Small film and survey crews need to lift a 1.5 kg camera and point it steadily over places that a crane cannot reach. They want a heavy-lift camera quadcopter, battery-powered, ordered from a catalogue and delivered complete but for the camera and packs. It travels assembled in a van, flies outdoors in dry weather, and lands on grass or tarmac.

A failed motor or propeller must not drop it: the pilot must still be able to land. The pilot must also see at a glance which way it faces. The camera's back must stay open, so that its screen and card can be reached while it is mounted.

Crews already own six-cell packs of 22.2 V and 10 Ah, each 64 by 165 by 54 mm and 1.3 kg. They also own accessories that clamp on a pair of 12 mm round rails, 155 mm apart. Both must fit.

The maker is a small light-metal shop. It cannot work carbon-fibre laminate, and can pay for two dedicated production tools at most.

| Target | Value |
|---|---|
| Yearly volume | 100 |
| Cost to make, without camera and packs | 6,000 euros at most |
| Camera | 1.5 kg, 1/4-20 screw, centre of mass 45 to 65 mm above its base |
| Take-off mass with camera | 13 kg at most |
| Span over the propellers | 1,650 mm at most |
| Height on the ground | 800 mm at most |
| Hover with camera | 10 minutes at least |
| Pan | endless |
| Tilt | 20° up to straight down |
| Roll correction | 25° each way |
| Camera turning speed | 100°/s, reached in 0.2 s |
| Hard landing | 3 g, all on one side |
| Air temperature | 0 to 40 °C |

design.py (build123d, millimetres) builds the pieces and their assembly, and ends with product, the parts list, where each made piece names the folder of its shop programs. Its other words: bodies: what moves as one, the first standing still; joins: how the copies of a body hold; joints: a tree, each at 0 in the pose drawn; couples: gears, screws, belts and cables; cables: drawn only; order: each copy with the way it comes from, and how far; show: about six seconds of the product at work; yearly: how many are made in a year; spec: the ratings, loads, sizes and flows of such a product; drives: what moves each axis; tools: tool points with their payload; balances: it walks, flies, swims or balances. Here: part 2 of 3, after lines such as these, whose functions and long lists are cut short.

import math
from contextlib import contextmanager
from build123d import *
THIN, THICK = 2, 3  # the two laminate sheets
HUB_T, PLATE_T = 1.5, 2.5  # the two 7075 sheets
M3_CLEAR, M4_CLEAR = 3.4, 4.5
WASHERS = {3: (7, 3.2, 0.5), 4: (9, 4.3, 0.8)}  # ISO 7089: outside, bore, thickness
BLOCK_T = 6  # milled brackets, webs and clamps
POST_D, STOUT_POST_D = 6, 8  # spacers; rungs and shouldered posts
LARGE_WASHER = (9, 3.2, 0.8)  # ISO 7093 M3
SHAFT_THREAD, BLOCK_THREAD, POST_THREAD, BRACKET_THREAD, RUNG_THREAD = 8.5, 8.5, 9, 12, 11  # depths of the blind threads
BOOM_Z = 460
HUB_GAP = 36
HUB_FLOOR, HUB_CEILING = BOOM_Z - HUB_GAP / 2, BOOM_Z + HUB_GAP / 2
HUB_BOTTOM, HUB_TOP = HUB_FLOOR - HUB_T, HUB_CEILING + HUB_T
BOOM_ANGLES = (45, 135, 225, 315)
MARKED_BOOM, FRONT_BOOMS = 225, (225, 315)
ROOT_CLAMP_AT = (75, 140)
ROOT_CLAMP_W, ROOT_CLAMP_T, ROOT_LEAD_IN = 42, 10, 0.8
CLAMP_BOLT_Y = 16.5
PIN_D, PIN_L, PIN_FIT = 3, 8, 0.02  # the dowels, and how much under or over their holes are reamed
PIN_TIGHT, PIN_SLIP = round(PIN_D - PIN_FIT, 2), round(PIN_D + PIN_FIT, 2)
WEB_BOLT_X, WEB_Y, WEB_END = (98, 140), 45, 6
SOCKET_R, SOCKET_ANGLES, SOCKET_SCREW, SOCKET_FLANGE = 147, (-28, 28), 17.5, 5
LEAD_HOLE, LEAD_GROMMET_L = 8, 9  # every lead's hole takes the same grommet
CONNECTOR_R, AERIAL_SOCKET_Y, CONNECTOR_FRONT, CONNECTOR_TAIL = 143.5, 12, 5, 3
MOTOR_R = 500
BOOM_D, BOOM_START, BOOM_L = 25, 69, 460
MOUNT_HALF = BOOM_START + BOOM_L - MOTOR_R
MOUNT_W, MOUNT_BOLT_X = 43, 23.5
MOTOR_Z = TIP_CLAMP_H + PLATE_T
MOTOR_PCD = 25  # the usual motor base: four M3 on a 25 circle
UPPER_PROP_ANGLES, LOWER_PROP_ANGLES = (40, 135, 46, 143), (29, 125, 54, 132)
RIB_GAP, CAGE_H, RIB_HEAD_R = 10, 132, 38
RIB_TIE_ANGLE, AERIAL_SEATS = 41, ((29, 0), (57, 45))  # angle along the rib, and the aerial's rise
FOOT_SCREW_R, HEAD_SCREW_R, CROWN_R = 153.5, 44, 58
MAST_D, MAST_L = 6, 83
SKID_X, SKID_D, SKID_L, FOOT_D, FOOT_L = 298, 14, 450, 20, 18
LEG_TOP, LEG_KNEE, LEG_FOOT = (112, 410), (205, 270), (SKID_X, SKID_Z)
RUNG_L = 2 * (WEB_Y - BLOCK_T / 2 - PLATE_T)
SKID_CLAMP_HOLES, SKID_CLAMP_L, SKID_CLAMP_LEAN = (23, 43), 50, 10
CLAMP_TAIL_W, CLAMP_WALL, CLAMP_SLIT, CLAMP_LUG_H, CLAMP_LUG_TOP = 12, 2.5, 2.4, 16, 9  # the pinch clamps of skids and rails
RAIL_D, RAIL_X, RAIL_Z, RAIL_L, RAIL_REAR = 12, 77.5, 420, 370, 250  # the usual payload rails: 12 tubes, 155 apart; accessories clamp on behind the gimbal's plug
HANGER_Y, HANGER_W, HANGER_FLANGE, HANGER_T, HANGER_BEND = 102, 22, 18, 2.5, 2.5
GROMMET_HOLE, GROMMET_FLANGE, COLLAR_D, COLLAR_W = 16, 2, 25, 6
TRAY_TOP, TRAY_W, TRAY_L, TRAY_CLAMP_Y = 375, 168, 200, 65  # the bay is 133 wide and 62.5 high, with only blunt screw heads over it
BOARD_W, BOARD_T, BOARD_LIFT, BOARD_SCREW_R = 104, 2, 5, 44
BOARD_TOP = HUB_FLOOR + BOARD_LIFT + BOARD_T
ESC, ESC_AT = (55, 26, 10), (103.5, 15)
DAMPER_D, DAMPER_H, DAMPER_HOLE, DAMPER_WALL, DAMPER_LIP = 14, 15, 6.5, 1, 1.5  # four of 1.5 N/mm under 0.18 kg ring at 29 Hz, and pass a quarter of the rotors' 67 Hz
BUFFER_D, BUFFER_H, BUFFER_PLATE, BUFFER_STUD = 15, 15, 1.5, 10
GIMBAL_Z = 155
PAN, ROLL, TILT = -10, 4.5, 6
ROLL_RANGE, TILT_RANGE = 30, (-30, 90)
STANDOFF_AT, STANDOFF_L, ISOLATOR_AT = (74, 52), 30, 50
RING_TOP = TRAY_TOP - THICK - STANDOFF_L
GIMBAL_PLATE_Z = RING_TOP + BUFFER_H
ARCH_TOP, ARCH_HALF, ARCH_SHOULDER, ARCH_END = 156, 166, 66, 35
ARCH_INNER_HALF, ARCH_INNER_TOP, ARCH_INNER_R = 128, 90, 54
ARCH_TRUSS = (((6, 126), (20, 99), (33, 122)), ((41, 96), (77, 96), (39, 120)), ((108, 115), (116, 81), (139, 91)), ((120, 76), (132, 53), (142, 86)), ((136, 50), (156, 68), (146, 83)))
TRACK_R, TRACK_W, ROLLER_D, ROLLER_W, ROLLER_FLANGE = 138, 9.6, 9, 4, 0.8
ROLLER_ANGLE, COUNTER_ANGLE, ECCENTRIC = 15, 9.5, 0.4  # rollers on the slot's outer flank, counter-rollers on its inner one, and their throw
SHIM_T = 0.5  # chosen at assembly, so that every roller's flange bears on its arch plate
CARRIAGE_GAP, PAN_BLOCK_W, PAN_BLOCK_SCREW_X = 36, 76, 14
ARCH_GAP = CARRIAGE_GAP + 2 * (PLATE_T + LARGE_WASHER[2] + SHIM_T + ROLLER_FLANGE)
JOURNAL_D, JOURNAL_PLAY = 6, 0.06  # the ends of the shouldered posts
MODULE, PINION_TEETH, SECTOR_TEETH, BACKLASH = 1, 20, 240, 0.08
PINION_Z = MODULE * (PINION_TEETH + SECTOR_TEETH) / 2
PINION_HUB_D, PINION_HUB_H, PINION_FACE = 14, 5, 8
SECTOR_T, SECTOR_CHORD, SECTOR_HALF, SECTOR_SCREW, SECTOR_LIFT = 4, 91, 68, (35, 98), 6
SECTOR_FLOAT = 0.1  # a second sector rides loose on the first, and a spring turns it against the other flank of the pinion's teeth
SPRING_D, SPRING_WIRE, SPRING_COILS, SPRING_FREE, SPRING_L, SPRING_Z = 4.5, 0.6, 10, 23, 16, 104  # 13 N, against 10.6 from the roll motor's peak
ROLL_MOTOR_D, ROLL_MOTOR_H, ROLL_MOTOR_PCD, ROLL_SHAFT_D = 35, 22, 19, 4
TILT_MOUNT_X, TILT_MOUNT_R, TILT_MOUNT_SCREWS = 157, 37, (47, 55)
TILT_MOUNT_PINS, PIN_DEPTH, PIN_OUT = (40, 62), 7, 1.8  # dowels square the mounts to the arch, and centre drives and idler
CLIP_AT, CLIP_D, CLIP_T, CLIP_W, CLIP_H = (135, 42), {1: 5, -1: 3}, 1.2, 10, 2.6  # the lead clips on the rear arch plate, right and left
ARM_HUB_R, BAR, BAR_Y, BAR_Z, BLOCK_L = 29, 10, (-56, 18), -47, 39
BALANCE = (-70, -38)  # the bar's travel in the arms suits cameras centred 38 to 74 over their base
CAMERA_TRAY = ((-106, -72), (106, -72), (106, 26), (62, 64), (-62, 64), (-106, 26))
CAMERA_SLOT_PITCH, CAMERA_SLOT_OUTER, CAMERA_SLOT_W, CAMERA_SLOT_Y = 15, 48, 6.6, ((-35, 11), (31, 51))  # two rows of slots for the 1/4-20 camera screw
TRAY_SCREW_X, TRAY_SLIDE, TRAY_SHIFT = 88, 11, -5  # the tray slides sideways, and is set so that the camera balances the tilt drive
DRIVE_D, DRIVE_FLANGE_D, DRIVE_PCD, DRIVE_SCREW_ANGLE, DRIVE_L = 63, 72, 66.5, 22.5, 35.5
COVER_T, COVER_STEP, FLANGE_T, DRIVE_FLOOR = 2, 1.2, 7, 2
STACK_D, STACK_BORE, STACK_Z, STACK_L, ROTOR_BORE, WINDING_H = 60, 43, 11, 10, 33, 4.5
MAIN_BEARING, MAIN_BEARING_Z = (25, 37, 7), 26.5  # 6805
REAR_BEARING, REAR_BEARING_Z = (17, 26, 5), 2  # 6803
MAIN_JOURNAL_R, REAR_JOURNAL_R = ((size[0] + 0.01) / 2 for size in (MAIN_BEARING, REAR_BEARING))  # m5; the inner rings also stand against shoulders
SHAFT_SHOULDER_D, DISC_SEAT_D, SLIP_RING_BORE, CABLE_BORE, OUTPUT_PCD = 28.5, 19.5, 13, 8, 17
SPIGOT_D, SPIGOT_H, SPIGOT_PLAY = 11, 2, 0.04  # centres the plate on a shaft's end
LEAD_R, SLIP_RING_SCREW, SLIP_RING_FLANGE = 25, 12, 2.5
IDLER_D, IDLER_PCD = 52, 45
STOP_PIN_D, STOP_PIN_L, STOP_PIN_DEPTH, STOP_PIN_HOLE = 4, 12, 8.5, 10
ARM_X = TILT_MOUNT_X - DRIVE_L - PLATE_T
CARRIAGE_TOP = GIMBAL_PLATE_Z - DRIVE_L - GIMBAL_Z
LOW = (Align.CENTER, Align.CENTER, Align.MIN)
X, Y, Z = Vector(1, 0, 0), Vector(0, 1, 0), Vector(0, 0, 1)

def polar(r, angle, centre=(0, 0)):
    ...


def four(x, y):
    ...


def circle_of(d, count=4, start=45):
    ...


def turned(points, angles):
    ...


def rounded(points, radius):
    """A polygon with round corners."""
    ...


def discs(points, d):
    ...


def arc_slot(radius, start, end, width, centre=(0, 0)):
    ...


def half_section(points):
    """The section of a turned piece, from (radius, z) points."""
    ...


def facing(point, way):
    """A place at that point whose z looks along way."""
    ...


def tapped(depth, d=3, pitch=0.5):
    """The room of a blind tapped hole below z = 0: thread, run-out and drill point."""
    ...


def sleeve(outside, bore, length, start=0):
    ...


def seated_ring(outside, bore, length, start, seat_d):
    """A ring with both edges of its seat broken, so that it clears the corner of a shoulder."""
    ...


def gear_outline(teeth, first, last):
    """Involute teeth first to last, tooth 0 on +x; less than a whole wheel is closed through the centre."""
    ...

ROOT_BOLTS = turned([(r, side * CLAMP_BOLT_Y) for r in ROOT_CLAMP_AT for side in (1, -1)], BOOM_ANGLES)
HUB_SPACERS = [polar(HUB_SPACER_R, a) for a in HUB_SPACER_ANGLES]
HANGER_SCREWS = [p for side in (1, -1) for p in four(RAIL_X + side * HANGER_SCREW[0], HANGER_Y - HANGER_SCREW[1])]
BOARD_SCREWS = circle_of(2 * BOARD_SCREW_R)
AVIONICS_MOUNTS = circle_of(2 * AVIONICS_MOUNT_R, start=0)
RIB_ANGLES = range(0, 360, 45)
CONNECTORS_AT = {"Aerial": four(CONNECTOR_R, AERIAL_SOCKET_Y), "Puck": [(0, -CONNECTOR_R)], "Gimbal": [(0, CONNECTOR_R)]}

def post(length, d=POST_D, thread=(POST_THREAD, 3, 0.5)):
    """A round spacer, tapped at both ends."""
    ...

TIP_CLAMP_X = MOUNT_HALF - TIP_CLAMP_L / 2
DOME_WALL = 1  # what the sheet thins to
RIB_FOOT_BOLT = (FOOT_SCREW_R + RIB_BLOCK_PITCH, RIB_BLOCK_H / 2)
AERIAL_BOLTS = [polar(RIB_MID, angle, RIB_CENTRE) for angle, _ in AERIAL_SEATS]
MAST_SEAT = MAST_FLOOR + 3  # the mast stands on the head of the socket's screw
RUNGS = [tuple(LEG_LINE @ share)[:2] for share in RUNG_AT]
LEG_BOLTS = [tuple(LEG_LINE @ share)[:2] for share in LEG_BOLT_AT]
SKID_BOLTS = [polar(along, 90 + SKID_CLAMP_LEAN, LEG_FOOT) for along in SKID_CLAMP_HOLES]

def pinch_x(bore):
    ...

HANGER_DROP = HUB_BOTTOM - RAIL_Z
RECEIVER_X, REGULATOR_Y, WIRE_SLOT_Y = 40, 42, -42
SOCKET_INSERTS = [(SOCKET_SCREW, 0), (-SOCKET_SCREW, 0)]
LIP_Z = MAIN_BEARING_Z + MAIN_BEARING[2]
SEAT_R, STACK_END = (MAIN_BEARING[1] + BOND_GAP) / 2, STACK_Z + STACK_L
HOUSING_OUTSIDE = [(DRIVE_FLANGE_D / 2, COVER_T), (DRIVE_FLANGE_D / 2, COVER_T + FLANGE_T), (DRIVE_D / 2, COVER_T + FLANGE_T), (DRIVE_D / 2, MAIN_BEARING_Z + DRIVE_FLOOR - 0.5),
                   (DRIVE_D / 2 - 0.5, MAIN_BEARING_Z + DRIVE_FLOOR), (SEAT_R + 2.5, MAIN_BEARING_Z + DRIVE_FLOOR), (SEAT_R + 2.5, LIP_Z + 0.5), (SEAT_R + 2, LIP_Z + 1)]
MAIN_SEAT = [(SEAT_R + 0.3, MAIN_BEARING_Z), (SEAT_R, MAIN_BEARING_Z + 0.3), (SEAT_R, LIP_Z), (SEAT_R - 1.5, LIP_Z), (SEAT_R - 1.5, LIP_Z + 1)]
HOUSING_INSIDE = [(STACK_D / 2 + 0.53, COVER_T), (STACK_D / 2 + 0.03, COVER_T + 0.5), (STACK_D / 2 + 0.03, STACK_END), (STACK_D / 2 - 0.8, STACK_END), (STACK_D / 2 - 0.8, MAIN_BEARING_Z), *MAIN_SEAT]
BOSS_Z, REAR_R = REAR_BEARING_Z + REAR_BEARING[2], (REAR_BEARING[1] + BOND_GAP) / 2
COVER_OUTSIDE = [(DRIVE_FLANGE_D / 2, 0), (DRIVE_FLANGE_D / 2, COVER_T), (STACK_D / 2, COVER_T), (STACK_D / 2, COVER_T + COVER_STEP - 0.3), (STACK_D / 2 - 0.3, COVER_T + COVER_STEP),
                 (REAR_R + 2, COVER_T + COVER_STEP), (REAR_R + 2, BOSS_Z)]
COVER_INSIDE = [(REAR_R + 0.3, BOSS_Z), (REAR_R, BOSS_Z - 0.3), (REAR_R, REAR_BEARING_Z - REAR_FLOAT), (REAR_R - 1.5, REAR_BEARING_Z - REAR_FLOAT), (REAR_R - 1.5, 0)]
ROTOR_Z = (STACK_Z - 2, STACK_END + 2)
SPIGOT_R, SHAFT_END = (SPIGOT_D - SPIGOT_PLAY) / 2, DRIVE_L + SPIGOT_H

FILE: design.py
OUTPUT_END = [(SHAFT_SHOULDER_D / 2, MAIN_BEARING_Z), (MAIN_JOURNAL_R, MAIN_BEARING_Z), (MAIN_JOURNAL_R, DRIVE_L - 0.5), (MAIN_JOURNAL_R - 0.5, DRIVE_L),
              (SPIGOT_R, DRIVE_L), (SPIGOT_R, SHAFT_END - 0.3), (SPIGOT_R - 0.3, SHAFT_END)]
SHAFT_REAR = [(REAR_JOURNAL_R - 0.4, REAR_BEARING_Z), (REAR_JOURNAL_R, REAR_BEARING_Z + 0.4), (REAR_JOURNAL_R, BOSS_Z), (DISC_SEAT_D / 2, BOSS_Z), (DISC_SEAT_D / 2, ROTOR_Z[0]),
              (ROTOR_BORE / 2 - 0.52, ROTOR_Z[0]), (ROTOR_BORE / 2 - 0.02, ROTOR_Z[0] + 0.5), (ROTOR_BORE / 2 - 0.02, ROTOR_Z[1]), (ROTOR_BORE / 2 + 1, ROTOR_Z[1]), (ROTOR_BORE / 2 + 1, ROTOR_Z[1] + 2)]
SLIP_RING_DEPTH = 24
IDLER_INSIDE = [(SEAT_R + 1, 0), (SEAT_R + 0.5, 0.5), (SEAT_R + 0.5, MAIN_BEARING_Z - 0.2), *MAIN_SEAT[1:]]
STUB_Z = SHAFT_END - 2 * LEAD_GROMMET_L  # two grommets line the stub
DRIVE_SCREWS, DRIVE_PINS, IDLER_PINS = four(*polar(DRIVE_PCD / 2, DRIVE_SCREW_ANGLE)), circle_of(DRIVE_PCD, 2, 0), circle_of(IDLER_PCD, 2, 90)
SLIP_RING_SCREWS = circle_of(2 * SLIP_RING_SCREW, 2, 90)


def make_drive_housing():
    with BuildPart() as housing:
        revolve(half_section(HOUSING_OUTSIDE + HOUSING_INSIDE[::-1]), Axis.Z)
        extrude(discs(DRIVE_SCREWS, 3), amount=COVER_T + FLANGE_T, mode=Mode.SUBTRACT)
    return housing.part


def make_drive_cover():
    with BuildPart() as cover:
        revolve(half_section(COVER_OUTSIDE + COVER_INSIDE), Axis.Z)
        with BuildSketch():
            add(discs(DRIVE_SCREWS, M3_CLEAR))
            add(discs(DRIVE_PINS, PIN_SLIP))
            add(discs([(-LEAD_R, 0)], LEAD_HOLE))
        extrude(amount=COVER_T + COVER_STEP, mode=Mode.SUBTRACT)
    return cover.part


def make_drive_shaft():
    with BuildPart() as shaft:
        revolve(half_section([(0, REAR_BEARING_Z), *SHAFT_REAR, (SHAFT_SHOULDER_D / 2, ROTOR_Z[1] + 2), *OUTPUT_END, (0, SHAFT_END)]), Axis.Z)
        Hole(CABLE_BORE / 2)
        Cylinder(SLIP_RING_BORE / 2, SLIP_RING_DEPTH, align=LOW, mode=Mode.SUBTRACT)
        with Locations(*((x, y, DRIVE_L) for x, y in circle_of(OUTPUT_PCD))):
            add(tapped(SHAFT_THREAD), mode=Mode.SUBTRACT)
    return shaft.part


def make_drive_stator():
    with BuildPart() as stack:
        add(seated_ring(STACK_D, STACK_BORE, STACK_L, STACK_Z, STACK_D))
        with Locations((0, 0, STACK_Z)):
            with PolarLocations(STACK_BORE / 2, 18):
                Box(2.4, 1.2, STACK_L, align=LOW, mode=Mode.SUBTRACT)
    return stack.part


def make_drive_windings():
    with BuildPart() as coils:
        for z in (STACK_Z - WINDING_H, STACK_END):
            add(sleeve(STACK_D - 3.6, STACK_BORE + 2.6, WINDING_H, z))
        with Locations((0, 0, STACK_Z - WINDING_H), (0, 0, STACK_END + WINDING_H)):
            with PolarLocations(LEAD_R, 18, 10):
                Box(8, 0.9, 1.5 * WINDING_H, mode=Mode.SUBTRACT)
    return coils.part


def make_drive_rotor():
    with BuildPart() as rotor:
        add(seated_ring(STACK_BORE - 1.2, ROTOR_BORE, ROTOR_Z[1] - ROTOR_Z[0], ROTOR_Z[0], ROTOR_BORE))
        with PolarLocations(STACK_BORE / 2 - 0.6, 20):
            Box(4.8, 0.5, DRIVE_L, align=LOW, mode=Mode.SUBTRACT)  # between the magnets
    return rotor.part


def make_encoder_disc():
    """Read by reflected light, which the fields of the magnets and windings beside it can't disturb."""
    return seated_ring(40, DISC_SEAT_D + 0.04, 1, ROTOR_Z[0] - 1, DISC_SEAT_D)


def make_encoder_reader():
    with BuildPart() as reader:
        with Locations((18.5, 0, COVER_T + COVER_STEP)):
            Box(6, 14, 1.6, align=LOW)
            Box(4, 5, 3, align=LOW)
    return reader.part


def bearing_ring(size, outer):
    bore, outside, width = size
    split_d = bore + 0.32 * (outside - bore)
    return seated_ring(outside, split_d + 0.1, width, 0, outside) if outer else seated_ring(split_d, bore, width, 0, bore)


def make_slip_ring_body():
    """Its flange is screwed under the pan block, and it stands up in the hollow shaft."""
    with BuildPart() as body:
        with BuildSketch(Plane.XY.offset(-BLOCK_T)):
            SlotOverall(2 * SLIP_RING_SCREW + 8, 16, rotation=90)
            add(discs(SLIP_RING_SCREWS, 3.2), mode=Mode.SUBTRACT)
        extrude(amount=-SLIP_RING_FLANGE)
        with Locations((0, 0, -BLOCK_T)):
            Cylinder(6.2, BLOCK_T + SLIP_RING_DEPTH - 4, align=LOW)
        with Locations((0, 0, SLIP_RING_DEPTH - 4)):
            Hole(2.52, 10)
    return body.part


def make_slip_ring_rotor():
    """The grommet in the shaft's end grips it."""
    with BuildPart() as rotor:
        with Locations((0, 0, SLIP_RING_DEPTH - 13.9)):
            Cylinder(2.5, 10, align=LOW)
        with Locations((0, 0, SLIP_RING_DEPTH - 3.9)):
            Cylinder(3.15, 13, align=LOW)
    return rotor.part


def make_pan_block():
    """Lies under the pan drive's cover, between the cheeks."""
    with BuildPart() as block:
        with BuildSketch():
            RectangleRounded(PAN_BLOCK_W, CARRIAGE_GAP, 4)
            Circle(SLIP_RING_BORE / 2, mode=Mode.SUBTRACT)
            add(discs(DRIVE_SCREWS, M3_CLEAR), mode=Mode.SUBTRACT)
            add(discs(DRIVE_PINS, PIN_TIGHT), mode=Mode.SUBTRACT)
            add(discs(SLIP_RING_SCREWS, 3), mode=Mode.SUBTRACT)
            add(discs(circle_of(2 * LEAD_R, 2, 0), LEAD_HOLE), mode=Mode.SUBTRACT)
        extrude(amount=BLOCK_T)
        with Locations(*(facing((x, y, BLOCK_T / 2), (0, y, 0)) for x, y in four(PAN_BLOCK_SCREW_X, CARRIAGE_GAP / 2))):
            add(tapped(BLOCK_THREAD), mode=Mode.SUBTRACT)
    return block.part


ROLLERS = [polar(TRACK_R + (TRACK_W - ROLLER_D) / 2, 90 + side * ROLLER_ANGLE) for side in (1, -1)]
COUNTER_ROLLERS = [polar(TRACK_R - (TRACK_W - ROLLER_D) / 2, 90 + side * COUNTER_ANGLE) for side in (1, -1)]
ECCENTRICS = [(x - math.copysign(ECCENTRIC, x), z) for x, z in COUNTER_ROLLERS]  # in the middle of their throw
CHEEK_SCREWS = [(side * PAN_BLOCK_SCREW_X, CARRIAGE_TOP - BLOCK_T / 2) for side in (1, -1)]
ROLL_MOTOR_SCREWS = [(x, PINION_Z + y) for x, y in circle_of(ROLL_MOTOR_PCD)]


def make_carriage_cheek():
    side = [(14, PINION_Z - 14), (46, PINION_Z + 1), (PAN_BLOCK_SCREW_X + 8, CARRIAGE_TOP)]
    with BuildPart() as cheek:
        with BuildSketch():
            add(rounded(side + [(-x, y) for x, y in side[::-1]], 6))
            add(discs(ROLLERS + CHEEK_SCREWS, 3.1), mode=Mode.SUBTRACT)
            add(discs(ECCENTRICS, JOURNAL_D), mode=Mode.SUBTRACT)
            with Locations((0, PINION_Z + 21)):
                SlotOverall(26, 9, mode=Mode.SUBTRACT)
        extrude(amount=PLATE_T)
        with Locations(*((x, y, PLATE_T) for x, y in ROLL_MOTOR_SCREWS)):
            CounterSinkHole(M3_CLEAR / 2, 6.72 / 2, counter_sink_angle=90)
    return cheek.part


def make_carriage_spacer():
    return post(CARRIAGE_GAP)


def journal(end, shoulder):
    """The section of a post's end, from its face to its shoulder."""
    r, way = (JOURNAL_D - JOURNAL_PLAY) / 2, math.copysign(0.3, shoulder - end)
    return [(r - 0.3, end), (r, end + way), (r, shoulder), (STOUT_POST_D / 2, shoulder)]


STUB_L = PLATE_T - 0.2  # short of the cheek's face, so that the washer clamps the cheek on the shoulder
ECCENTRIC_ENDS = journal(-STUB_L, 0), journal(CARRIAGE_GAP + STUB_L, CARRIAGE_GAP)
SECTOR_POST_L = ARCH_GAP - SECTOR_LIFT - SECTOR_T
SECTOR_POST_END = journal(SECTOR_POST_L, SECTOR_POST_L - SECTOR_T - SECTOR_FLOAT)


def make_eccentric_post():
    """Carries a counter-roller at each end. A pin in its cross hole turns it until they bite on the track, and their screws then lock it."""
    with BuildPart() as bar:
        revolve(half_section([(0, -STUB_L), *ECCENTRIC_ENDS[0], *ECCENTRIC_ENDS[1][::-1], (0, CARRIAGE_GAP + STUB_L)]), Axis.Z)
        with Locations(facing((ECCENTRIC, 0, CARRIAGE_GAP + STUB_L), Z), facing((ECCENTRIC, 0, -STUB_L), -Z)):
            add(tapped(BRACKET_THREAD), mode=Mode.SUBTRACT)
        with Locations(facing((0, 0, CARRIAGE_GAP / 2), X)):
            Hole(1.25)
    return bar.part


def make_sector_post():
    """Ties the arch plates and clamps the gear sector; the sprung sector rides on its journal."""
    with BuildPart() as bar:
        revolve(half_section([(0, 0), (STOUT_POST_D / 2 - 0.3, 0), (STOUT_POST_D / 2, 0.3), *SECTOR_POST_END[::-1], (0, SECTOR_POST_L)]), Axis.Z)
        with Locations(facing((0, 0, SECTOR_POST_L), Z), facing((0, 0, 0), -Z)):
            add(tapped(POST_THREAD), mode=Mode.SUBTRACT)
    return bar.part


def make_roller():
    with BuildPart() as roller:
        add(sleeve(ROLLER_D, 3, ROLLER_W))
        add(sleeve(10.6, 3, ROLLER_FLANGE))
    return roller.part


def make_roll_motor_base():
    with BuildPart() as base:
        Cylinder(ROLL_MOTOR_D / 2, 7, align=LOW)
        Cylinder(ROLL_MOTOR_D / 2 - 3.3, ROLL_MOTOR_H - 3, align=LOW)
        with Locations((0, 0, ROLL_MOTOR_H - 3)):
            Hole(ROLL_SHAFT_D / 2 + 0.02, 16)
        extrude(discs(circle_of(ROLL_MOTOR_PCD), 3), amount=6, mode=Mode.SUBTRACT)
    return base.part


def make_roll_motor_bell():
    r, top, shaft = ROLL_MOTOR_D / 2, ROLL_MOTOR_H, ROLL_SHAFT_D / 2
    with BuildPart() as bell:
        revolve(half_section([(0, 3.1), (shaft, 3.1), (shaft, top - 2.9), (r - 3, top - 2.9), (r - 3, 7.5), (r, 7.5), (r, top - 1.5), (r - 1, top - 0.5), (5, top - 0.5), (5, top),
                              (shaft, top), (shaft, top + 10), (0, top + 10)]), Axis.Z)
        with Locations((shaft - 0.5, 0, top)):  # the flat for the pinion's set screw
            Box(2, 4, 10, align=(Align.MIN, Align.CENTER, Align.MIN), mode=Mode.SUBTRACT)
    return bell.part


def make_pinion():
    with BuildPart() as pinion:
        Cylinder(PINION_HUB_D / 2, PINION_HUB_H, align=LOW)
        extrude(Pos(0, 0, PINION_HUB_H) * gear_outline(PINION_TEETH, 0, PINION_TEETH - 1), amount=PINION_FACE)
        Hole(ROLL_SHAFT_D / 2 + 0.01)
        with Locations(facing((PINION_HUB_D / 2, 0, PINION_HUB_H / 2), X)):
            Hole(1.5, PINION_HUB_D / 2)
    return pinion.part


SECTOR_SCREWS = [SECTOR_SCREW, (-SECTOR_SCREW[0], SECTOR_SCREW[1])]
TAKE_UP = 2 * BACKLASH / (MODULE * SECTOR_TEETH / 2)  # radians by which the spring turns the sprung sector
SPRING_SEAT = (SPRING_L - TAKE_UP * SPRING_Z) / 2
POCKET_X, POCKET_W, POCKET_DEPTH, POCKET_RELIEF = (-SPRING_SEAT, SPRING_SEAT + 1.5), SPRING_D + 0.3, SPRING_D / 2 + 0.15, 3


def sector_blank(sprung):
    with BuildSketch() as blank:
        Circle(MODULE * (SECTOR_TEETH / 2 + 1))
        with Locations((0, SECTOR_CHORD)):
            Rectangle(2 * SECTOR_HALF, SECTOR_CHORD, align=(Align.CENTER, Align.MIN), mode=Mode.INTERSECT)
        for x, z in SECTOR_SCREWS:
            angle = math.degrees(math.atan2(z, x))
            add(arc_slot(math.hypot(x, z), angle - 0.3, angle + 0.3, JOURNAL_D) if sprung else discs([(x, z)], 3.1), mode=Mode.SUBTRACT)
    return blank.sketch


def sector(sprung):
    """The two sectors lie face to face, and shut the spring into their pockets. It bears on the -x end of each."""
    with BuildPart() as wheel:
        with BuildSketch():
            add(gear_outline(SECTOR_TEETH, SECTOR_TEETH // 4 - 25, SECTOR_TEETH // 4 + 25))
            add(rounded([(-SECTOR_HALF, 0), (SECTOR_HALF, 0), (SECTOR_HALF, SECTOR_CHORD + 5), (-SECTOR_HALF, SECTOR_CHORD + 5)], 1))
            add(sector_blank(sprung), mode=Mode.INTERSECT)
        extrude(amount=SECTOR_T)
        with BuildSketch(Plane.XY.offset(SECTOR_T)):
            with Locations((POCKET_X[0], SPRING_Z)):
                Rectangle(POCKET_X[1] - POCKET_X[0], POCKET_W, align=(Align.MIN, Align.CENTER))
            with Locations((POCKET_X[0] + POCKET_RELIEF / 2, SPRING_Z), (POCKET_X[1] - POCKET_RELIEF / 2, SPRING_Z)):
                SlotCenterToCenter(POCKET_W, POCKET_RELIEF, rotation=90)
        extrude(amount=-POCKET_DEPTH, mode=Mode.SUBTRACT)
    return wheel.part


def make_gear_sector():
    return sector(False)


def make_sprung_sector():
    return sector(True)


def make_sector_spring():
    return sleeve(SPRING_D, SPRING_D - 2 * SPRING_WIRE, SPRING_L)


MOUNT_SCREWS, MOUNT_PINS = ([(side * (TILT_MOUNT_X + BLOCK_T / 2), z) for side in (1, -1) for z in heights] for heights in (TILT_MOUNT_SCREWS, TILT_MOUNT_PINS))


def make_arch_plate():
    """Hangs on the carriage's rollers by its arc slot, whose ends stop the roll. Counter-rollers press the slot's other flank, so that it has no play."""
    swing = ROLL_RANGE + ROLLER_ANGLE + 0.2
    with BuildPart() as arch:
        with BuildSketch() as face:
            with BuildLine():
                Polyline((-ARCH_HALF, ARCH_SHOULDER), (-ARCH_HALF, ARCH_END), (ARCH_HALF, ARCH_END), (ARCH_HALF, ARCH_SHOULDER))
                ThreePointArc((ARCH_HALF, ARCH_SHOULDER), (0, ARCH_TOP), (-ARCH_HALF, ARCH_SHOULDER))
            make_face()
            RectangleRounded(2 * ARCH_INNER_HALF, 2 * ARCH_INNER_TOP, ARCH_INNER_R, mode=Mode.SUBTRACT)
            fillet(face.vertices().filter_by(lambda v: abs(v.X) > ARCH_HALF - 1), 4)
            add(arc_slot(TRACK_R, 90 - swing, 90 + swing, TRACK_W), mode=Mode.SUBTRACT)
            add(rounded([(-15, 96), (15, 96), (0, 125)], 1.8), mode=Mode.SUBTRACT)
            for side in (1, -1):
                for window in ARCH_TRUSS:
                    add(rounded([(side * x, z) for x, z in window], 1.8), mode=Mode.SUBTRACT)
            add(discs([(side * 147, 45) for side in (1, -1)], 10), mode=Mode.SUBTRACT)
            add(discs(SECTOR_SCREWS, 3.1), mode=Mode.SUBTRACT)
            add(discs(MOUNT_SCREWS, M3_CLEAR), mode=Mode.SUBTRACT)
            add(discs(MOUNT_PINS, PIN_SLIP), mode=Mode.SUBTRACT)
            add(discs([(side * CLIP_AT[0], CLIP_AT[1]) for side in CLIP_D], M4_CLEAR), mode=Mode.SUBTRACT)
        extrude(amount=PLATE_T)
    return arch.part


def clip_reach(d):
    return d / 2 + 8


def make_lead_clip(d):
    """A P-clip: the lead runs along y above the origin, and the screw is at +x."""
    r, b, end = (d + CLIP_T) / 2, 1 + CLIP_T / 2, clip_reach(d) + CLIP_W / 2  # to the middle of the band: the loop, and the upper leg's bend
    loop, upper = r + CLIP_T / 2, CLIP_H - CLIP_T / 2
    fall = math.degrees(math.asin((loop - upper - b) / (r + b)))
    bend = polar(r + b, fall)[0]
    with BuildPart() as clip:
        with BuildLine(Plane.XZ) as band:
            Line((end, CLIP_T / 2), (0, CLIP_T / 2))
            CenterArc((0, loop), r, -90, -270 - fall)
            CenterArc((bend, upper + b), b, 180 - fall, 90 + fall)
            Line((bend, upper), (end, upper))
        with BuildSketch(Plane((end, 0, CLIP_T / 2), x_dir=Y, z_dir=-X)):
            Rectangle(CLIP_W, CLIP_T)
        sweep(path=band.line)
        with Locations((clip_reach(d), 0)):
            Cylinder(2.2, 10, mode=Mode.SUBTRACT)
        fillet(clip.edges().filter_by(Axis.Z).group_by(Axis.X)[-1], 0.4 * CLIP_W)
    return clip.part


def make_tilt_mount():
    """Joins the arch plates at one end, and carries the tilt drive or the idler."""
    edges = lambda heights: [facing((side * ARCH_GAP / 2, y, BLOCK_T / 2), X * side) for side in (1, -1) for y in heights]
    with BuildPart() as mount:
        with BuildSketch() as face:
            Circle(TILT_MOUNT_R)
            Rectangle(ARCH_GAP, ARCH_SHOULDER, align=(Align.CENTER, Align.MIN))
            fillet(face.vertices().filter_by(lambda v: 1 < v.Y < TILT_MOUNT_R), 3.5)
            add(discs(turned(DRIVE_SCREWS, [90]) + circle_of(IDLER_PCD), M3_CLEAR), mode=Mode.SUBTRACT)
            add(discs(turned(DRIVE_PINS + IDLER_PINS, [90]), PIN_TIGHT), mode=Mode.SUBTRACT)
            add(discs([(0, sum(TILT_MOUNT_SCREWS) / 2)], 12), mode=Mode.SUBTRACT)
            add(discs([(0, 0), *circle_of(2 * LEAD_R, 2, 90)], LEAD_HOLE), mode=Mode.SUBTRACT)
        extrude(amount=BLOCK_T)
        with Locations(*edges(TILT_MOUNT_SCREWS)):
            add(tapped(BLOCK_THREAD), mode=Mode.SUBTRACT)
        with Locations(*edges(TILT_MOUNT_PINS)):
            Hole(PIN_TIGHT / 2, PIN_DEPTH)
    return mount.part


def make_idler_housing():
    with BuildPart() as housing:
        revolve(half_section([(IDLER_D / 2, 0), (IDLER_D / 2, LIP_Z + 0.5), (IDLER_D / 2 - 0.5, LIP_Z + 1), *IDLER_INSIDE[::-1]]), Axis.Z)
        with Locations(*(facing((x, y, 0), -Z) for x, y in circle_of(IDLER_PCD))):
            add(tapped(POST_THREAD), mode=Mode.SUBTRACT)
        with Locations((-IDLER_PCD / 2, 0, LIP_Z + 1)):
            Hole((STOP_PIN_D - PIN_FIT) / 2, STOP_PIN_HOLE)
        extrude(discs(IDLER_PINS, PIN_SLIP), amount=PIN_DEPTH, mode=Mode.SUBTRACT)
    return housing.part


def make_idler_stub():
    with BuildPart() as stub:
        revolve(half_section([(0, STUB_Z), (SHAFT_SHOULDER_D / 2, STUB_Z), *OUTPUT_END, (0, SHAFT_END)]), Axis.Z)
        Hole(CABLE_BORE / 2)
        with Locations(*((x, y, DRIVE_L) for x, y in circle_of(OUTPUT_PCD))):
            add(tapped(SHAFT_THREAD), mode=Mode.SUBTRACT)
    return stub.part


def make_cradle_arm():
    """Drawn in y and height. Bar and block slide in its upright slots to balance the camera; the arc slot's ends stop the tilt."""
    low, front, rear = BALANCE[0] - 6, BAR_Y[0] - 8, ARM_HUB_R + 2
    with BuildPart() as arm:
        with BuildSketch() as face:
            Circle(ARM_HUB_R)
            add(rounded([(front, low), (BAR_Y[1] + 8, low), (rear, -30), (rear, -4), (-18, 10), (front, BALANCE[1] + 8)], 6))
            fillet(face.vertices().filter_by(lambda v: abs(math.hypot(v.X, v.Y) - ARM_HUB_R) < 0.01 and abs(v.Y) > 0.01), 2)
            Circle(SPIGOT_D / 2, mode=Mode.SUBTRACT)
            add(discs(circle_of(OUTPUT_PCD), M3_CLEAR), mode=Mode.SUBTRACT)
            add(arc_slot(IDLER_PCD / 2, 90 - TILT_RANGE[1] - 0.5, 90 - TILT_RANGE[0] + 0.5, STOP_PIN_D + 0.6), mode=Mode.SUBTRACT)
            with Locations(*((y, sum(BALANCE) / 2) for y in BAR_Y)):
                SlotCenterToCenter(BALANCE[1] - BALANCE[0], M3_CLEAR, rotation=90, mode=Mode.SUBTRACT)
            add(rounded([(-46, low + 8), (8, low + 8), (8, -32), (-46, -32)], 6), mode=Mode.SUBTRACT)
        extrude(amount=PLATE_T)
    return arm.part


def make_cradle_bar():
    with BuildPart() as bar:
        Box(2 * ARM_X, BAR, BAR)
        with Locations(facing((ARM_X, 0, 0), X), facing((-ARM_X, 0, 0), -X)):
            add(tapped(POST_THREAD), mode=Mode.SUBTRACT)
        with Locations((TRAY_SCREW_X, 0, BAR / 2), (-TRAY_SCREW_X, 0, BAR / 2)):
            Hole(1.5)
    return bar.part


BLOCK_SCREW_X = TRAY_SCREW_X - ARM_X + BLOCK_L / 2


def make_cradle_block():
    """Carries a rear corner of the tray, and leaves the room under its slots free for the camera's screw."""
    with BuildPart() as block:
        Box(BLOCK_L, BAR, BAR)
        with Locations(facing((BLOCK_L / 2, 0, 0), X)):
            add(tapped(POST_THREAD), mode=Mode.SUBTRACT)
        with Locations((BLOCK_SCREW_X, 0, BAR / 2)):
            Hole(1.5)
    return block.part


CAMERA_TRAY_SCREWS = [(side * TRAY_SCREW_X, y) for side in (1, -1) for y in BAR_Y]


def make_camera_tray():
    (front, rear), pitch = CAMERA_SLOT_Y, CAMERA_SLOT_PITCH
    slots = [(x, *front) for x in (-CAMERA_SLOT_OUTER, 0, pitch, CAMERA_SLOT_OUTER)] + [(k * pitch, *rear) for k in (-2, 0, 1, 2)]
    slots.append((-pitch, front[0], rear[1]))  # the camera's own slot runs through both rows, for its balance fore and aft
    with BuildPart() as tray:
        with BuildSketch():
            add(rounded(list(CAMERA_TRAY), 5))
            with Locations(*CAMERA_TRAY_SCREWS):
                SlotCenterToCenter(2 * TRAY_SLIDE, M3_CLEAR, mode=Mode.SUBTRACT)
            for x, start, end in slots:
                with Locations((x, (start + end) / 2)):
                    SlotOverall(end - start, CAMERA_SLOT_W, rotation=90, mode=Mode.SUBTRACT)
            for side in (1, -1):
                add(rounded([(side * 46, 26), (side * 96, 26), (side * 59, 58), (side * 46, 58)], 2.5), mode=Mode.SUBTRACT)
        extrude(amount=PLATE_T)
    return tray.part


# ---------------------------------------------------------------- standard fasteners

SCREW_HEADS = {"ISO4762": {3: (5.5, 3), 4: (7, 4)}, "ISO7380": {3: (5.7, 1.65), 4: (7.6, 2.2)}, "ISO10642": {3: (6.72, 1.86)}, "ISO4026": {3: (3, 0)}}
SCREW_NAMES = {"Cap screw": "ISO4762", "Button screw": "ISO7380", "Countersunk screw": "ISO10642", "Set screw": "ISO4026"}


def make_screw(standard, d, length):
    across, high = SCREW_HEADS[standard][d]
    r, key = across / 2, {"ISO4762": d - 0.5 - (d - 3) / 2, "ISO4026": d / 2}.get(standard, (d + 1) / 2)
    head = {"ISO4762": [(d / 2, 0), (r, 0), (r, high - 0.3), (r - 0.25, high), (0, high)],
            "ISO7380": [(d / 2, 0), (r, 0), (r, 0.15 * high), (0.85 * r, 0.55 * high), (0.5 * r, high), (0, high)],
            "ISO10642": [(d / 2, -high), (r, 0), (0, 0)],
            "ISO4026": [(r, 0), (0, 0)]}[standard]
    with BuildPart() as screw:
        revolve(half_section([(0, -length), (d / 2 - 0.35, -length), (d / 2, 0.35 - length), *head]), Axis.Z)
        with BuildSketch(Plane.XY.offset(head[-1][1])):
            RegularPolygon(key / 2, 6, major_radius=False)
        extrude(amount=-1.1, mode=Mode.SUBTRACT)
    return screw.part


def make_lock_nut(d):
    flats, body, high = {3: (5.5, 2.4, 4), 4: (7, 3.2, 5)}[d]
    with BuildPart() as nut:
        with BuildSketch():
            RegularPolygon(flats / 2, 6, major_radius=False)
        extrude(amount=body)
        Cylinder(flats / 2 - 0.2, high, align=LOW)
        Hole(d / 2)
    return nut.part


def make_washer(d):
    return sleeve(*WASHERS[d])


def make_dowel(d, length):
    with BuildPart() as pin:
        Cylinder(d / 2, length, align=LOW)
        chamfer(pin.edges().filter_by(GeomType.CIRCLE), 0.3)
    return pin.part


# ---------------------------------------------------------------- where each copy goes, in the order of assembly

PLACES, BODIES, JOINS, ORDER = {}, {"frame": []}, [], []
OPEN_STEPS = [ORDER]
UPRIGHT = Plane.XZ.location  # stands a flat piece up across the aircraft
FLIP = Rot(180, 0, 0)


def direction(place, way=Z):
    return [round(v, 4) for v in (Rot(*place.orientation) * Pos(way)).position]


def copy_of(piece, place, body):
    PLACES.setdefault(piece, []).append(place)
    name = f"{piece}-{len(PLACES[piece])}"
    BODIES.setdefault(body, []).append(name)
    return name


def names_of(piece):
    return [f"{piece}-{k + 1}" for k in range(len(PLACES[piece]))]


def put(piece, places, way=Z, travel=60, body="frame", **how):
    """Copies of one piece. They come in from way, in the piece's own axes; those from the same side share a step."""
    steps, names = {}, []
    for place in places:
        names.append(copy_of(piece, place, body))
        steps.setdefault(tuple(direction(place, way)), []).append(names[-1])
    OPEN_STEPS[-1].extend({"put": copies, **(how or {"from": list(side), "travel": travel})} for side, copies in steps.items())
    return names


def put_unit(parts, place, way=Z, travel=60):
    """The parts of one bought unit, as (piece, body, place in the unit), in one step."""
    names = [copy_of(piece, place * at[0] if at else place, body) for piece, body, *at in parts]
    OPEN_STEPS[-1].append({"put": names, "from": direction(place, way), "travel": travel})
    return names


@contextmanager
def aside(group, way, travel, lift=0):
    """What is put inside is built on the bench, and then comes in as one; with a lift, it comes in so much too low and is raised."""
    OPEN_STEPS.append([])
    yield
    steps = OPEN_STEPS.pop()
    how = {"path": [[0, 0, -lift], list(way * travel)]} if lift else {"from": list(way), "travel": travel}
    OPEN_STEPS[-1].extend([{"group": group, "steps": steps}, {"put": ["@" + group], **how}])


def join(how, firsts, seconds):
    JOINS.extend([a, b, how] for a, b in zip(firsts, seconds))


def spots(points, z, place=Location(), down=False):
    """Places on the plane z of a piece, looking out of it."""
    return [place * Pos(x, y, z) * (FLIP if down else Location()) for x, y in points]


def bolt(screw, points, head_z, nut_z, place=Location(), nut="Lock nut M3"):
    put(screw, spots(points, head_z, place, head_z < nut_z))
    put(nut, spots(points, nut_z, place, head_z > nut_z), travel=12)


def put_grommet(place, hole_in, body="frame"):
    join("press", put("Cable grommet", [place], travel=12, body=body), hole_in)


def put_dowels(places, tight_in, body="frame"):
    join("press", put("Dowel", places, travel=15, body=body), tight_in * len(places))


def put_sockets(kind, z, down=False):
    seats = spots(CONNECTORS_AT[kind], z, down=down)
    put(f"{kind} socket", seats, -Z, 15)
    put(f"{kind} socket nut", seats, travel=15)


def plug_in(kind):
    plugs = put(f"{kind} plug", [at * Pos(0, 0, CONNECTOR_FRONT) for at in PLACES[f"{kind} socket"]], travel=8)
    join("press", plugs, names_of(f"{kind} socket"))  # held by their sprung latches


def put_buffers(points, z):
    for at in spots(points, z):
        put_unit([("Buffer plate", "frame"), ("Buffer rubber", "frame"), ("Buffer plate", "frame", Pos(0, 0, BUFFER_H) * FLIP)], at)


BOOMS = [Pos(0, 0, BOOM_Z) * Rot(0, 0, angle) for angle in BOOM_ANGLES]
ROTORS = {}  # name: the motor's place, its hand, and its base and bell


def fit_lower_hub():
    plate = put("Lower hub plate", [Pos(0, 0, HUB_BOTTOM)])
    hangers = [Pos(x, y, HUB_BOTTOM) * Rot(0, 0, 0 if y > 0 else 180) * Rot(0, 180, 0) for x, y in four(RAIL_X, HANGER_Y)]
    angles = put("Rail hanger", hangers)
    bolt("Button screw M3x10", HANGER_SCREWS, HUB_FLOOR, HUB_BOTTOM - HANGER_T)
    grommets = put("Grommet", [at * facing((0, 0, HANGER_DROP), Y) for at in hangers], travel=20)
    join("snap", grommets, angles)
    put_sockets("Gimbal", HUB_BOTTOM, down=True)
    put("Board spacer", spots(BOARD_SCREWS, HUB_FLOOR))
    put("Distribution board", [Pos(0, 0, HUB_FLOOR + BOARD_LIFT)])
    bolt("Button screw M3x14", BOARD_SCREWS, HUB_BOTTOM, BOARD_TOP)  # heads toward the packs
    controllers = put("Speed controller", [Rot(0, 0, angle) * Pos(ESC_AT[0], side * ESC_AT[1], HUB_FLOOR) for angle in range(0, 360, 90) for side in (1, -1)])
    join("glue", controllers, plate * len(controllers))  # foam tape

def fit_boom(k):
    """All upper rotors turn anticlockwise and all lower ones clockwise: the controller's coaxial mix yaws the craft by one level against the other, and trims out their difference."""
    tip = BOOMS[k] * Pos(MOTOR_R, 0, 0)
    with aside(f"boom {k + 1}", direction(BOOMS[k], X), 120):
        tube = put("Red boom" if BOOM_ANGLES[k] in FRONT_BOOMS else "Boom", [BOOMS[k] * Pos(BOOM_START, 0, 0)])
        for end, piece in ((180, "Red tip clamp half" if BOOM_ANGLES[k] == MARKED_BOOM else "Tip clamp half"), (0, "Tip clamp half")):
            put(piece, [tip * Rot(0, 0, end) * Pos(TIP_CLAMP_X, 0, 0) * over for over in (Location(), FLIP)])
        for level, over, hand, angles in (("upper", Location(), 1, UPPER_PROP_ANGLES), ("lower", FLIP, -1, LOWER_PROP_ANGLES)):
            rotor, seat = f"{level} rotor {k + 1}", tip * over * Pos(0, 0, MOTOR_Z)
            spin = Rot(0, 0, (angles[k] - BOOM_ANGLES[k]) * (1 if level == "upper" else -1))
            with aside(f"{level} motor {k + 1}", direction(seat), 60):
                put("Motor plate", [seat * FLIP])
                base, _, _, bell = put_unit([("Motor base", "frame"), ("Motor stator", "frame"), ("Motor bearings", "frame"), ("Motor bell", rotor, spin)], seat)
                put("Countersunk screw M3x8", spots(circle_of(MOTOR_PCD), -PLATE_T, seat, True))
            ROTORS[rotor] = (seat * spin, over, hand, base, bell)
        bolt("Cap screw M3x45", four(MOUNT_BOLT_X, CLAMP_BOLT_Y), MOTOR_Z, -MOTOR_Z, tip)
        join("glue", put("Tip cap", [tip * Pos(MOUNT_HALF, 0, 0)], X), tube)  # silicone, which lets go for a change of motor


def close_hub():
    """The root bolts stand up from below, heads toward the packs, as pilots for the halves and the upper plate. Their nuts are tightened once the booms are pushed home on their pins."""
    def halves(up):
        return [boom * Plane((r, 0, 0), x_dir=Y * up, z_dir=X).location * Pos(0, 0, -ROOT_CLAMP_T / 2) for r in ROOT_CLAMP_AT for boom in BOOMS]

    put("Cap screw M3x45", spots(ROOT_BOLTS, HUB_BOTTOM, down=True))
    lower = put("Root clamp half", halves(-1), -Y)
    join("press", put("Dowel", [boom * Pos(ROOT_CLAMP_AT[0], 0, -HUB_GAP / 2) for boom in BOOMS]), lower)
    put("Root clamp half", halves(1), Y)
    put("Hub spacer", spots(HUB_SPACERS, HUB_FLOOR))
    put("Button screw M3x8", spots(HUB_SPACERS, HUB_BOTTOM, down=True))
    with aside("upper plate", Z, 60):
        plate = put("Upper hub plate", [Pos(0, 0, HUB_CEILING)])
        put_sockets("Aerial", HUB_TOP)
        put_sockets("Puck", HUB_TOP)
        put("Rib block", [rib * Pos(*RIB_FOOT_BOLT, -RIB_GAP / 2) for rib in RIBS], Y)
        put("Button screw M3x10", spots([polar(FOOT_SCREW_R, a) for a in RIB_ANGLES], HUB_CEILING, down=True))
        join("snap", put("Damper ball", spots(AVIONICS_MOUNTS, HUB_TOP), travel=20), plate * len(AVIONICS_MOUNTS))
    put("Lock nut M3", spots(ROOT_BOLTS, HUB_TOP), travel=12)
    put("Battery socket", SOCKETS, -Y)
    for socket in SOCKETS:
        put("Button screw M3x8", spots(SOCKET_INSERTS, 0, socket))
    for k in range(len(BOOMS)):
        fit_boom(k)
    plugs = put("Phase plug", [at * Pos(ESC[0] / 2, 0, ESC[2] / 2) for at in PLACES["Speed controller"]], X, 25)
    join("press", plugs, names_of("Speed controller"))  # held by their sprung contacts


RIBS = [Pos(0, 0, HUB_TOP) * Rot(0, 0, angle) * UPRIGHT for angle in RIB_ANGLES]
SOCKETS = [Rot(0, 0, angle) * Pos(SOCKET_R, 0, HUB_TOP) * Rot(0, 0, 90) for angle in SOCKET_ANGLES]


def fit_leg(name, turn):
    leg, face = Rot(0, 0, turn) * UPRIGHT, RUNG_L / 2 + PLATE_T
    with aside(name, -Z, 150):
        clamps = []
        for side in (-1, 1):
            middle = leg * Pos(0, 0, side * WEB_Y - BLOCK_T / 2)
            clamps.append(middle * Pos(*LEG_FOOT) * Rot(0, 0, SKID_CLAMP_LEAN))
            with aside(f"{name}, side {len(clamps)}", direction(leg, Z * side), 60):
                put("Leg plate", [leg * Pos(0, 0, side * (face - PLATE_T / 2) - PLATE_T / 2)])
                put("Leg bracket", [middle], Z * side)
                bolt("Button screw M4x16", LEG_BOLTS, side * (face + BLOCK_T), side * RUNG_L / 2, leg, "Lock nut M4")
                put("Skid clamp", clamps[-1:], Z * side)
                put("Button screw M3x8", spots(SKID_BOLTS, side * RUNG_L / 2, leg, side > 0), travel=20)
            if side < 0:
                put("Rung", spots(RUNGS, -RUNG_L / 2, leg))
            put("Button screw M4x12", spots(RUNGS, side * face, leg, side < 0))
        skid = put("Skid", [leg * Pos(*LEG_FOOT, -SKID_L / 2)], travel=SKID_L)
        put("Cap screw M3x16", [at * facing((pinch_x(SKID_D), CLAMP_LUG_TOP, BLOCK_T / 2), Y) for at in clamps], travel=25)
        join("clamp", names_of("Skid clamp")[-2:], skid * 2)
        join("press", put("Skid foot", [leg * Pos(*LEG_FOOT) * Rot(0, end, 0) * Pos(0, 0, SKID_L / 2) for end in (0, 180)]), skid * 2)
    for side in (1, -1):
        place = Rot(0, 0, turn) * Pos(0, side * WEB_Y, 0)
        put("Hub web", [place * Pos(sum(WEB_BOLT_X) / 2, BLOCK_T / 2, BOOM_Z) * UPRIGHT], X, 80)
        put("Cap screw M3x50", spots([(x, 0) for x in WEB_BOLT_X], HUB_TOP, place))


def fit_tray():
    clamps = [Plane((x, y, RAIL_Z), x_dir=X * math.copysign(1, x), z_dir=Y * math.copysign(1, x)).location * Pos(0, 0, -BLOCK_T / 2) for x, y in four(RAIL_X, TRAY_CLAMP_Y)]
    with aside("tray", -Z, 40):
        put("Battery tray", [Pos(0, 0, TRAY_TOP - THICK)])
        eyes = put("Tray clamp", clamps, -Y)
        put("Button screw M3x10", spots(four(RAIL_X, TRAY_CLAMP_Y), TRAY_TOP - THICK, down=True))
        put("Standoff", spots(four(*STANDOFF_AT), RING_TOP), -Z)
        put("Button screw M3x10", spots(four(*STANDOFF_AT), TRAY_TOP))
    collar = lambda side, y: Plane((side * RAIL_X, y, RAIL_Z), x_dir=X * side, z_dir=Y).location
    collars = put("Rail collar", [collar(side, HANGER_Y - HANGER_T - GROMMET_FLANGE - COLLAR_W) for side in (1, -1)], X, 30)
    right, left = put("Rail", [Pos(side * RAIL_X, RAIL_REAR, RAIL_Z) * UPRIGHT for side in (1, -1)], travel=RAIL_L + 60)
    collars += put("Rail collar", [collar(side, HANGER_Y + GROMMET_FLANGE) for side in (1, -1)], travel=RAIL_REAR - HANGER_Y + 12)
    join("clamp", collars, [right, left] * 2)
    join("clamp", eyes, [right, left, left, right])
    put("Cap screw M3x16", [at * facing((pinch_x(RAIL_D), CLAMP_LUG_TOP, BLOCK_T / 2), Y) for at in clamps], travel=25)


PAN_FRAME = Pos(0, 0, GIMBAL_Z) * Rot(0, 0, PAN)
ROLL_FRAME = PAN_FRAME * Rot(0, ROLL, 0)
TILT_FRAME = ROLL_FRAME * Rot(TILT, 0, 0)
PAN_DRIVE = PAN_FRAME * Pos(0, 0, CARRIAGE_TOP)  # its housing turns with the carriage, so that no motor lead passes the slip ring
TILT_DRIVE, IDLER = (ROLL_FRAME * Plane((side * TILT_MOUNT_X, 0, 0), x_dir=-Z, z_dir=-X * side).location for side in (1, -1))
ROLL_MOTOR = PAN_FRAME * UPRIGHT * Pos(0, PINION_Z, -CARRIAGE_GAP / 2)
SECTOR_RATIO = SECTOR_TEETH / PINION_TEETH


def fit_drive(name, place, fixed, moving, angle):
    """A direct drive, built from its output end. fixed and moving are the bodies of housing and shaft; angle is the shaft's turn in the housing."""
    spun = Rot(0, 0, angle)
    with aside(f"{name} drive", direction(place), 60):
        housing = put("Drive housing", [place], body=fixed)
        outer, inner = put_unit([("Main bearing outer ring", fixed), ("Main bearing inner ring", moving)], place * Pos(0, 0, MAIN_BEARING_Z), -Z)
        shaft = put("Drive shaft", [place * spun], -Z, body=moving)
        stator, _, rotor = put_unit([("Drive stator", fixed), ("Drive windings", fixed), ("Drive rotor", moving)], place, -Z)
        disc = put("Encoder disc", [place], -Z, body=moving)
        rear_outer, rear_inner = put_unit([("Rear bearing outer ring", fixed), ("Rear bearing inner ring", moving)], place * Pos(0, 0, REAR_BEARING_Z), -Z)
        with aside(f"{name} cover", direction(place, -Z), 30):
            cover = put("Drive cover", [place], body=fixed)
            reader = put("Encoder reader", [place], body=fixed)
    join("press", [inner, rear_inner], shaft * 2)
    join("glue", [outer, rear_outer, stator, rotor, *disc, *reader], housing + cover + housing + shaft + shaft + cover)
    return shaft


def fit_carriage(coupling):
    upright, face = PAN_FRAME * UPRIGHT, CARRIAGE_GAP / 2 + PLATE_T
    with aside("pan block", -Z, 60):
        block = put("Pan block", [PAN_DRIVE * Pos(0, 0, -BLOCK_T)], body="pan")
        put_dowels(spots(DRIVE_PINS, PIN_OUT - PIN_L, PAN_DRIVE), block, "pan")
    put("Button screw M3x14", spots(DRIVE_SCREWS, -BLOCK_T, PAN_DRIVE, True), body="pan")
    put_grommet(PAN_DRIVE * Pos(-LEAD_R, 0, -BLOCK_T) * FLIP, block, "pan")
    join("press", put_unit([("Slip ring body", "pan"), ("Slip ring rotor", "frame")], PAN_DRIVE, -Z)[1:], coupling)
    put("Button screw M3x8", spots(SLIP_RING_SCREWS, -BLOCK_T - SLIP_RING_FLANGE, PAN_DRIVE, True), body="pan")
    spun = Rot(0, 0, 180 / PINION_TEETH + SECTOR_RATIO * (ROLL - math.degrees(TAKE_UP) / 2))  # against the gear sector's flank
    pinion = ROLL_MOTOR * spun * Pos(0, 0, ROLL_MOTOR_H)
    with aside("rear cheek", direction(upright, -Z), 60):
        put("Carriage cheek", [upright * Rot(0, 180, 0) * Pos(0, 0, CARRIAGE_GAP / 2)], body="pan")
        put_unit([("Roll motor base", "pan"), ("Roll motor bell", "pinion", spun)], ROLL_MOTOR)
        put("Countersunk screw M3x8", spots(ROLL_MOTOR_SCREWS, -face, upright, True), body="pan")
        put("Pinion", [pinion], body="pinion")
        put("Set screw M3x5", [pinion * facing((ROLL_SHAFT_D / 2 + 4.5, 0, PINION_HUB_H / 2), X)], travel=15, body="pinion")
    put("Carriage spacer", spots(ROLLERS, -CARRIAGE_GAP / 2, upright), body="pan")
    put("Eccentric post", [upright * Pos(x, z, -CARRIAGE_GAP / 2) * Rot(0, 0, 180 * (x < 0)) for x, z in ECCENTRICS], body="pan")
    put("Carriage cheek", [upright * Pos(0, 0, CARRIAGE_GAP / 2)], body="pan")
    seat = LARGE_WASHER[2] + SHIM_T
    for side in (1, -1):
        put("Button screw M3x10", spots(CHEEK_SCREWS, side * face, upright, side < 0), body="pan")
        for piece, out in (("Roller washer", 0), ("Shim", LARGE_WASHER[2]), ("Roller", seat), ("Button screw M3x16", seat + ROLLER_W)):
            put(piece, spots(ROLLERS + COUNTER_ROLLERS, side * (face + out), upright, side < 0), body="pan")


def fit_arch():
    upright, inner = ROLL_FRAME * UPRIGHT, ARCH_GAP / 2
    outer, between = inner + PLATE_T, inner - SECTOR_LIFT - SECTOR_T
    put("Arch plate", [upright * Pos(0, 0, inner)], body="roll")
    put("Sector spacer", spots(SECTOR_SCREWS, inner - SECTOR_LIFT, upright), -Y, body="roll")
    with aside("sectors", direction(upright, -Y), 60):
        put("Gear sector", [upright * Pos(0, 0, between + SECTOR_T) * Rot(0, 180, 0)], body="roll")
        put("Sector spring", [upright * facing((SPRING_SEAT, SPRING_Z, between), -X)], body="roll", path=[direction(upright, -Z * 15)])
        put("Sprung sector", [upright * Rot(0, 0, math.degrees(TAKE_UP)) * Pos(0, 0, between - SECTOR_T)], -Z, body="roll")
    put("Sector post", spots(SECTOR_SCREWS, -inner, upright), -Z, body="roll")
    put("Button screw M3x20", spots(SECTOR_SCREWS, outer, upright), body="roll")
    with aside("rear arch plate", direction(upright, -Z), 60):
        rear = put("Arch plate", [upright * Pos(0, 0, -outer)], body="roll")
        for side, piece in ((1, "Motor lead clip"), (-1, "Sensor lead clip")):
            seat = upright * Pos(side * CLIP_AT[0], CLIP_AT[1], -outer) * Rot(0, 0, 90 + 90 * side) * FLIP
            put(piece, [seat * Pos(-clip_reach(CLIP_D[side]), 0, 0)], body="roll")
            for part, rise in (("Washer M4", CLIP_H), ("Button screw M4x12", CLIP_H + WASHERS[4][2])):
                put(part, [seat * Pos(0, 0, rise)], body="roll")
            put("Lock nut M4", [seat * Pos(0, 0, -PLATE_T) * FLIP], travel=12, body="roll")
    put("Button screw M3x10", spots(SECTOR_SCREWS, -outer, upright, True), body="roll")
    on_mount = Rot(0, 0, 90) * Pos(0, 0, -BLOCK_T)
    with aside("tilt drive on its mount", direction(TILT_DRIVE, -Z), 70):
        right = put("Tilt mount", [TILT_DRIVE * on_mount], body="roll")
        put_dowels(spots(DRIVE_PINS, PIN_OUT - PIN_L, TILT_DRIVE), right, "roll")
        fit_drive("tilt", TILT_DRIVE, "roll", "tilt", -TILT)
        put("Button screw M3x14", spots(DRIVE_SCREWS, -BLOCK_T, TILT_DRIVE, True), body="roll")
        put_grommet(TILT_DRIVE * Pos(-LEAD_R, 0, -BLOCK_T) * FLIP, right, "roll")
    with aside("idler", direction(IDLER, -Z), 70):
        housing = put("Idler housing", [IDLER], body="roll")
        outer_ring, inner_ring = put_unit([("Main bearing outer ring", "roll"), ("Main bearing inner ring", "tilt")], IDLER * Pos(0, 0, MAIN_BEARING_Z), -Z)
        stub = put("Idler stub", [IDLER * Rot(0, 0, TILT)], -Z, body="tilt")
        put_grommet(IDLER * Pos(0, 0, STUB_Z) * FLIP, stub, "tilt")
        put_grommet(IDLER * Pos(0, 0, SHAFT_END), stub, "tilt")
        pin = put("Stop pin", [IDLER * Pos(-IDLER_PCD / 2, 0, LIP_Z + 1 - STOP_PIN_DEPTH)], body="roll")
        join("press", [inner_ring, *pin], stub + housing)
        join("glue", [outer_ring], housing)
        with aside("idler's mount", direction(IDLER, -Z), 30):
            left = put("Tilt mount", [IDLER * on_mount], body="roll")
            put_dowels(spots(IDLER_PINS, PIN_OUT - PIN_L, IDLER), left, "roll")
            put_grommet(IDLER * on_mount * FLIP, left, "roll")
        put("Button screw M3x14", spots(circle_of(IDLER_PCD), -BLOCK_T, IDLER, True), body="roll")
    for side in (1, -1):
        for mount, pins in ((right, MOUNT_PINS[:2]), (left, MOUNT_PINS[2:])):
            put_dowels(spots(pins, side * (outer - PIN_L), upright, side < 0), mount, "roll")
        put("Button screw M3x10", spots(MOUNT_SCREWS, side * outer, upright, side < 0), body="roll")
    join("glue", put("Gimbal controller", spots([(0, 111)], -outer, upright, True), body="roll"), rear)  # foam tape


SENSOR_AT = (21, -17)


def fit_cradle():
    sideways, ends = TILT_FRAME * Plane.YZ.location, [(y, BAR_Z) for y in BAR_Y]
    arms = []
    for side in (1, -1):
        arms += put("Cradle arm", [sideways * Pos(0, 0, side * (ARM_X + PLATE_T / 2) - PLATE_T / 2)], -Z * side, body="tilt")
        put("Button screw M3x10", spots(circle_of(OUTPUT_PCD), side * ARM_X, sideways, side > 0), body="tilt")
    put("Cradle bar", [TILT_FRAME * Pos(0, *ends[0])], -Z, body="tilt")
    put("Cradle block", [TILT_FRAME * Pos(0, *ends[1]) * Rot(0, 0, turn) * Pos(ARM_X - BLOCK_L / 2, 0, 0) for turn in (0, 180)], -Z, body="tilt")
    for side in (1, -1):
        for piece, out in (("Washer M3", 0), ("Cap screw M3x10", WASHERS[3][2])):
            put(piece, spots(ends, side * (ARM_X + PLATE_T + out), sideways, side < 0), travel=25, body="tilt")
    put("Camera tray", [TILT_FRAME * Pos(TRAY_SHIFT, 0, BAR_Z + BAR / 2)], -Y, 160, body="tilt")
    put("Button screw M3x10", spots(CAMERA_TRAY_SCREWS, BAR_Z + BAR / 2 + PLATE_T, TILT_FRAME), travel=20, body="tilt")
    join("glue", put("Inertial sensor", [sideways * Pos(*SENSOR_AT, -ARM_X) * Rot(0, 0, 90)], body="tilt"), arms[1:])  # foam tape


def fit_gimbal():
    top, isolators = GIMBAL_PLATE_Z + PLATE_T, four(ISOLATOR_AT, ISOLATOR_AT)
    with aside("gimbal", -Y, 400, lift=10):
        shaft = fit_drive("pan", PAN_DRIVE, "pan", "frame", -PAN)
        put_grommet(PAN_DRIVE * Pos(0, 0, SHAFT_END), shaft)
        coupling = names_of("Cable grommet")[-1:]
        put("Gimbal plate", [Pos(0, 0, GIMBAL_PLATE_Z)])
        put("Button screw M3x10", spots(circle_of(OUTPUT_PCD), top))
        with aside("isolators", -Z, 60):
            put("Isolator ring", [Pos(0, 0, RING_TOP - THICK)])
            put_buffers(isolators, RING_TOP)
            put("Lock nut M4", spots(isolators, RING_TOP - THICK, down=True), travel=15)
        put("Lock nut M4", spots(isolators, top), travel=15)
        fit_carriage(coupling)
        fit_arch()
        fit_cradle()
    put("Button screw M3x10", spots(four(*STANDOFF_AT), RING_TOP - THICK, down=True), travel=20)
    plug_in("Gimbal")


AVIONICS_TOP = HUB_TOP + DAMPER_H + THIN
CROWN_TOP = HUB_TOP + CAGE_H + THIN
MAST_FOOT = Pos(0, -HEAD_SCREW_R, CROWN_TOP)
PUCK_Z = CROWN_TOP + MAST_L + 2 * MAST_SEAT
PUCK_SEAT = Pos(0, -HEAD_SCREW_R, PUCK_Z)
SIDE_RIBS = (RIBS[0], RIBS[4])
AERIAL_BLOCKS = [rib * Pos(*at, -RIB_GAP / 2) * Rot(0, 0, rise - 90) for rib in SIDE_RIBS for at, (_, rise) in zip(AERIAL_BOLTS, AERIAL_SEATS)]


def fit_avionics():
    """All that lies under the dome is wired to the sockets in the rim before it goes on; no lead passes through it."""
    plate = put("Avionics plate", [Pos(0, 0, AVIONICS_TOP - THIN)])
    join("snap", names_of("Damper ball"), plate * len(AVIONICS_MOUNTS))
    taped = put("Flight controller", [Pos(0, 0, AVIONICS_TOP) * Rot(0, 0, -90)]) + put("Regulator", [Pos(0, REGULATOR_Y, AVIONICS_TOP)])
    taped += put("Receiver", [Pos(side * RECEIVER_X, 0, AVIONICS_TOP) * Rot(0, 0, -90) for side in (1, -1)])
    join("glue", taped, plate * len(taped))  # foam tape
    put("Dome", [Pos(0, 0, HUB_TOP)], travel=120)
    put("Button screw M3x10", spots(HUB_SPACERS, HUB_TOP + DOME_WALL))
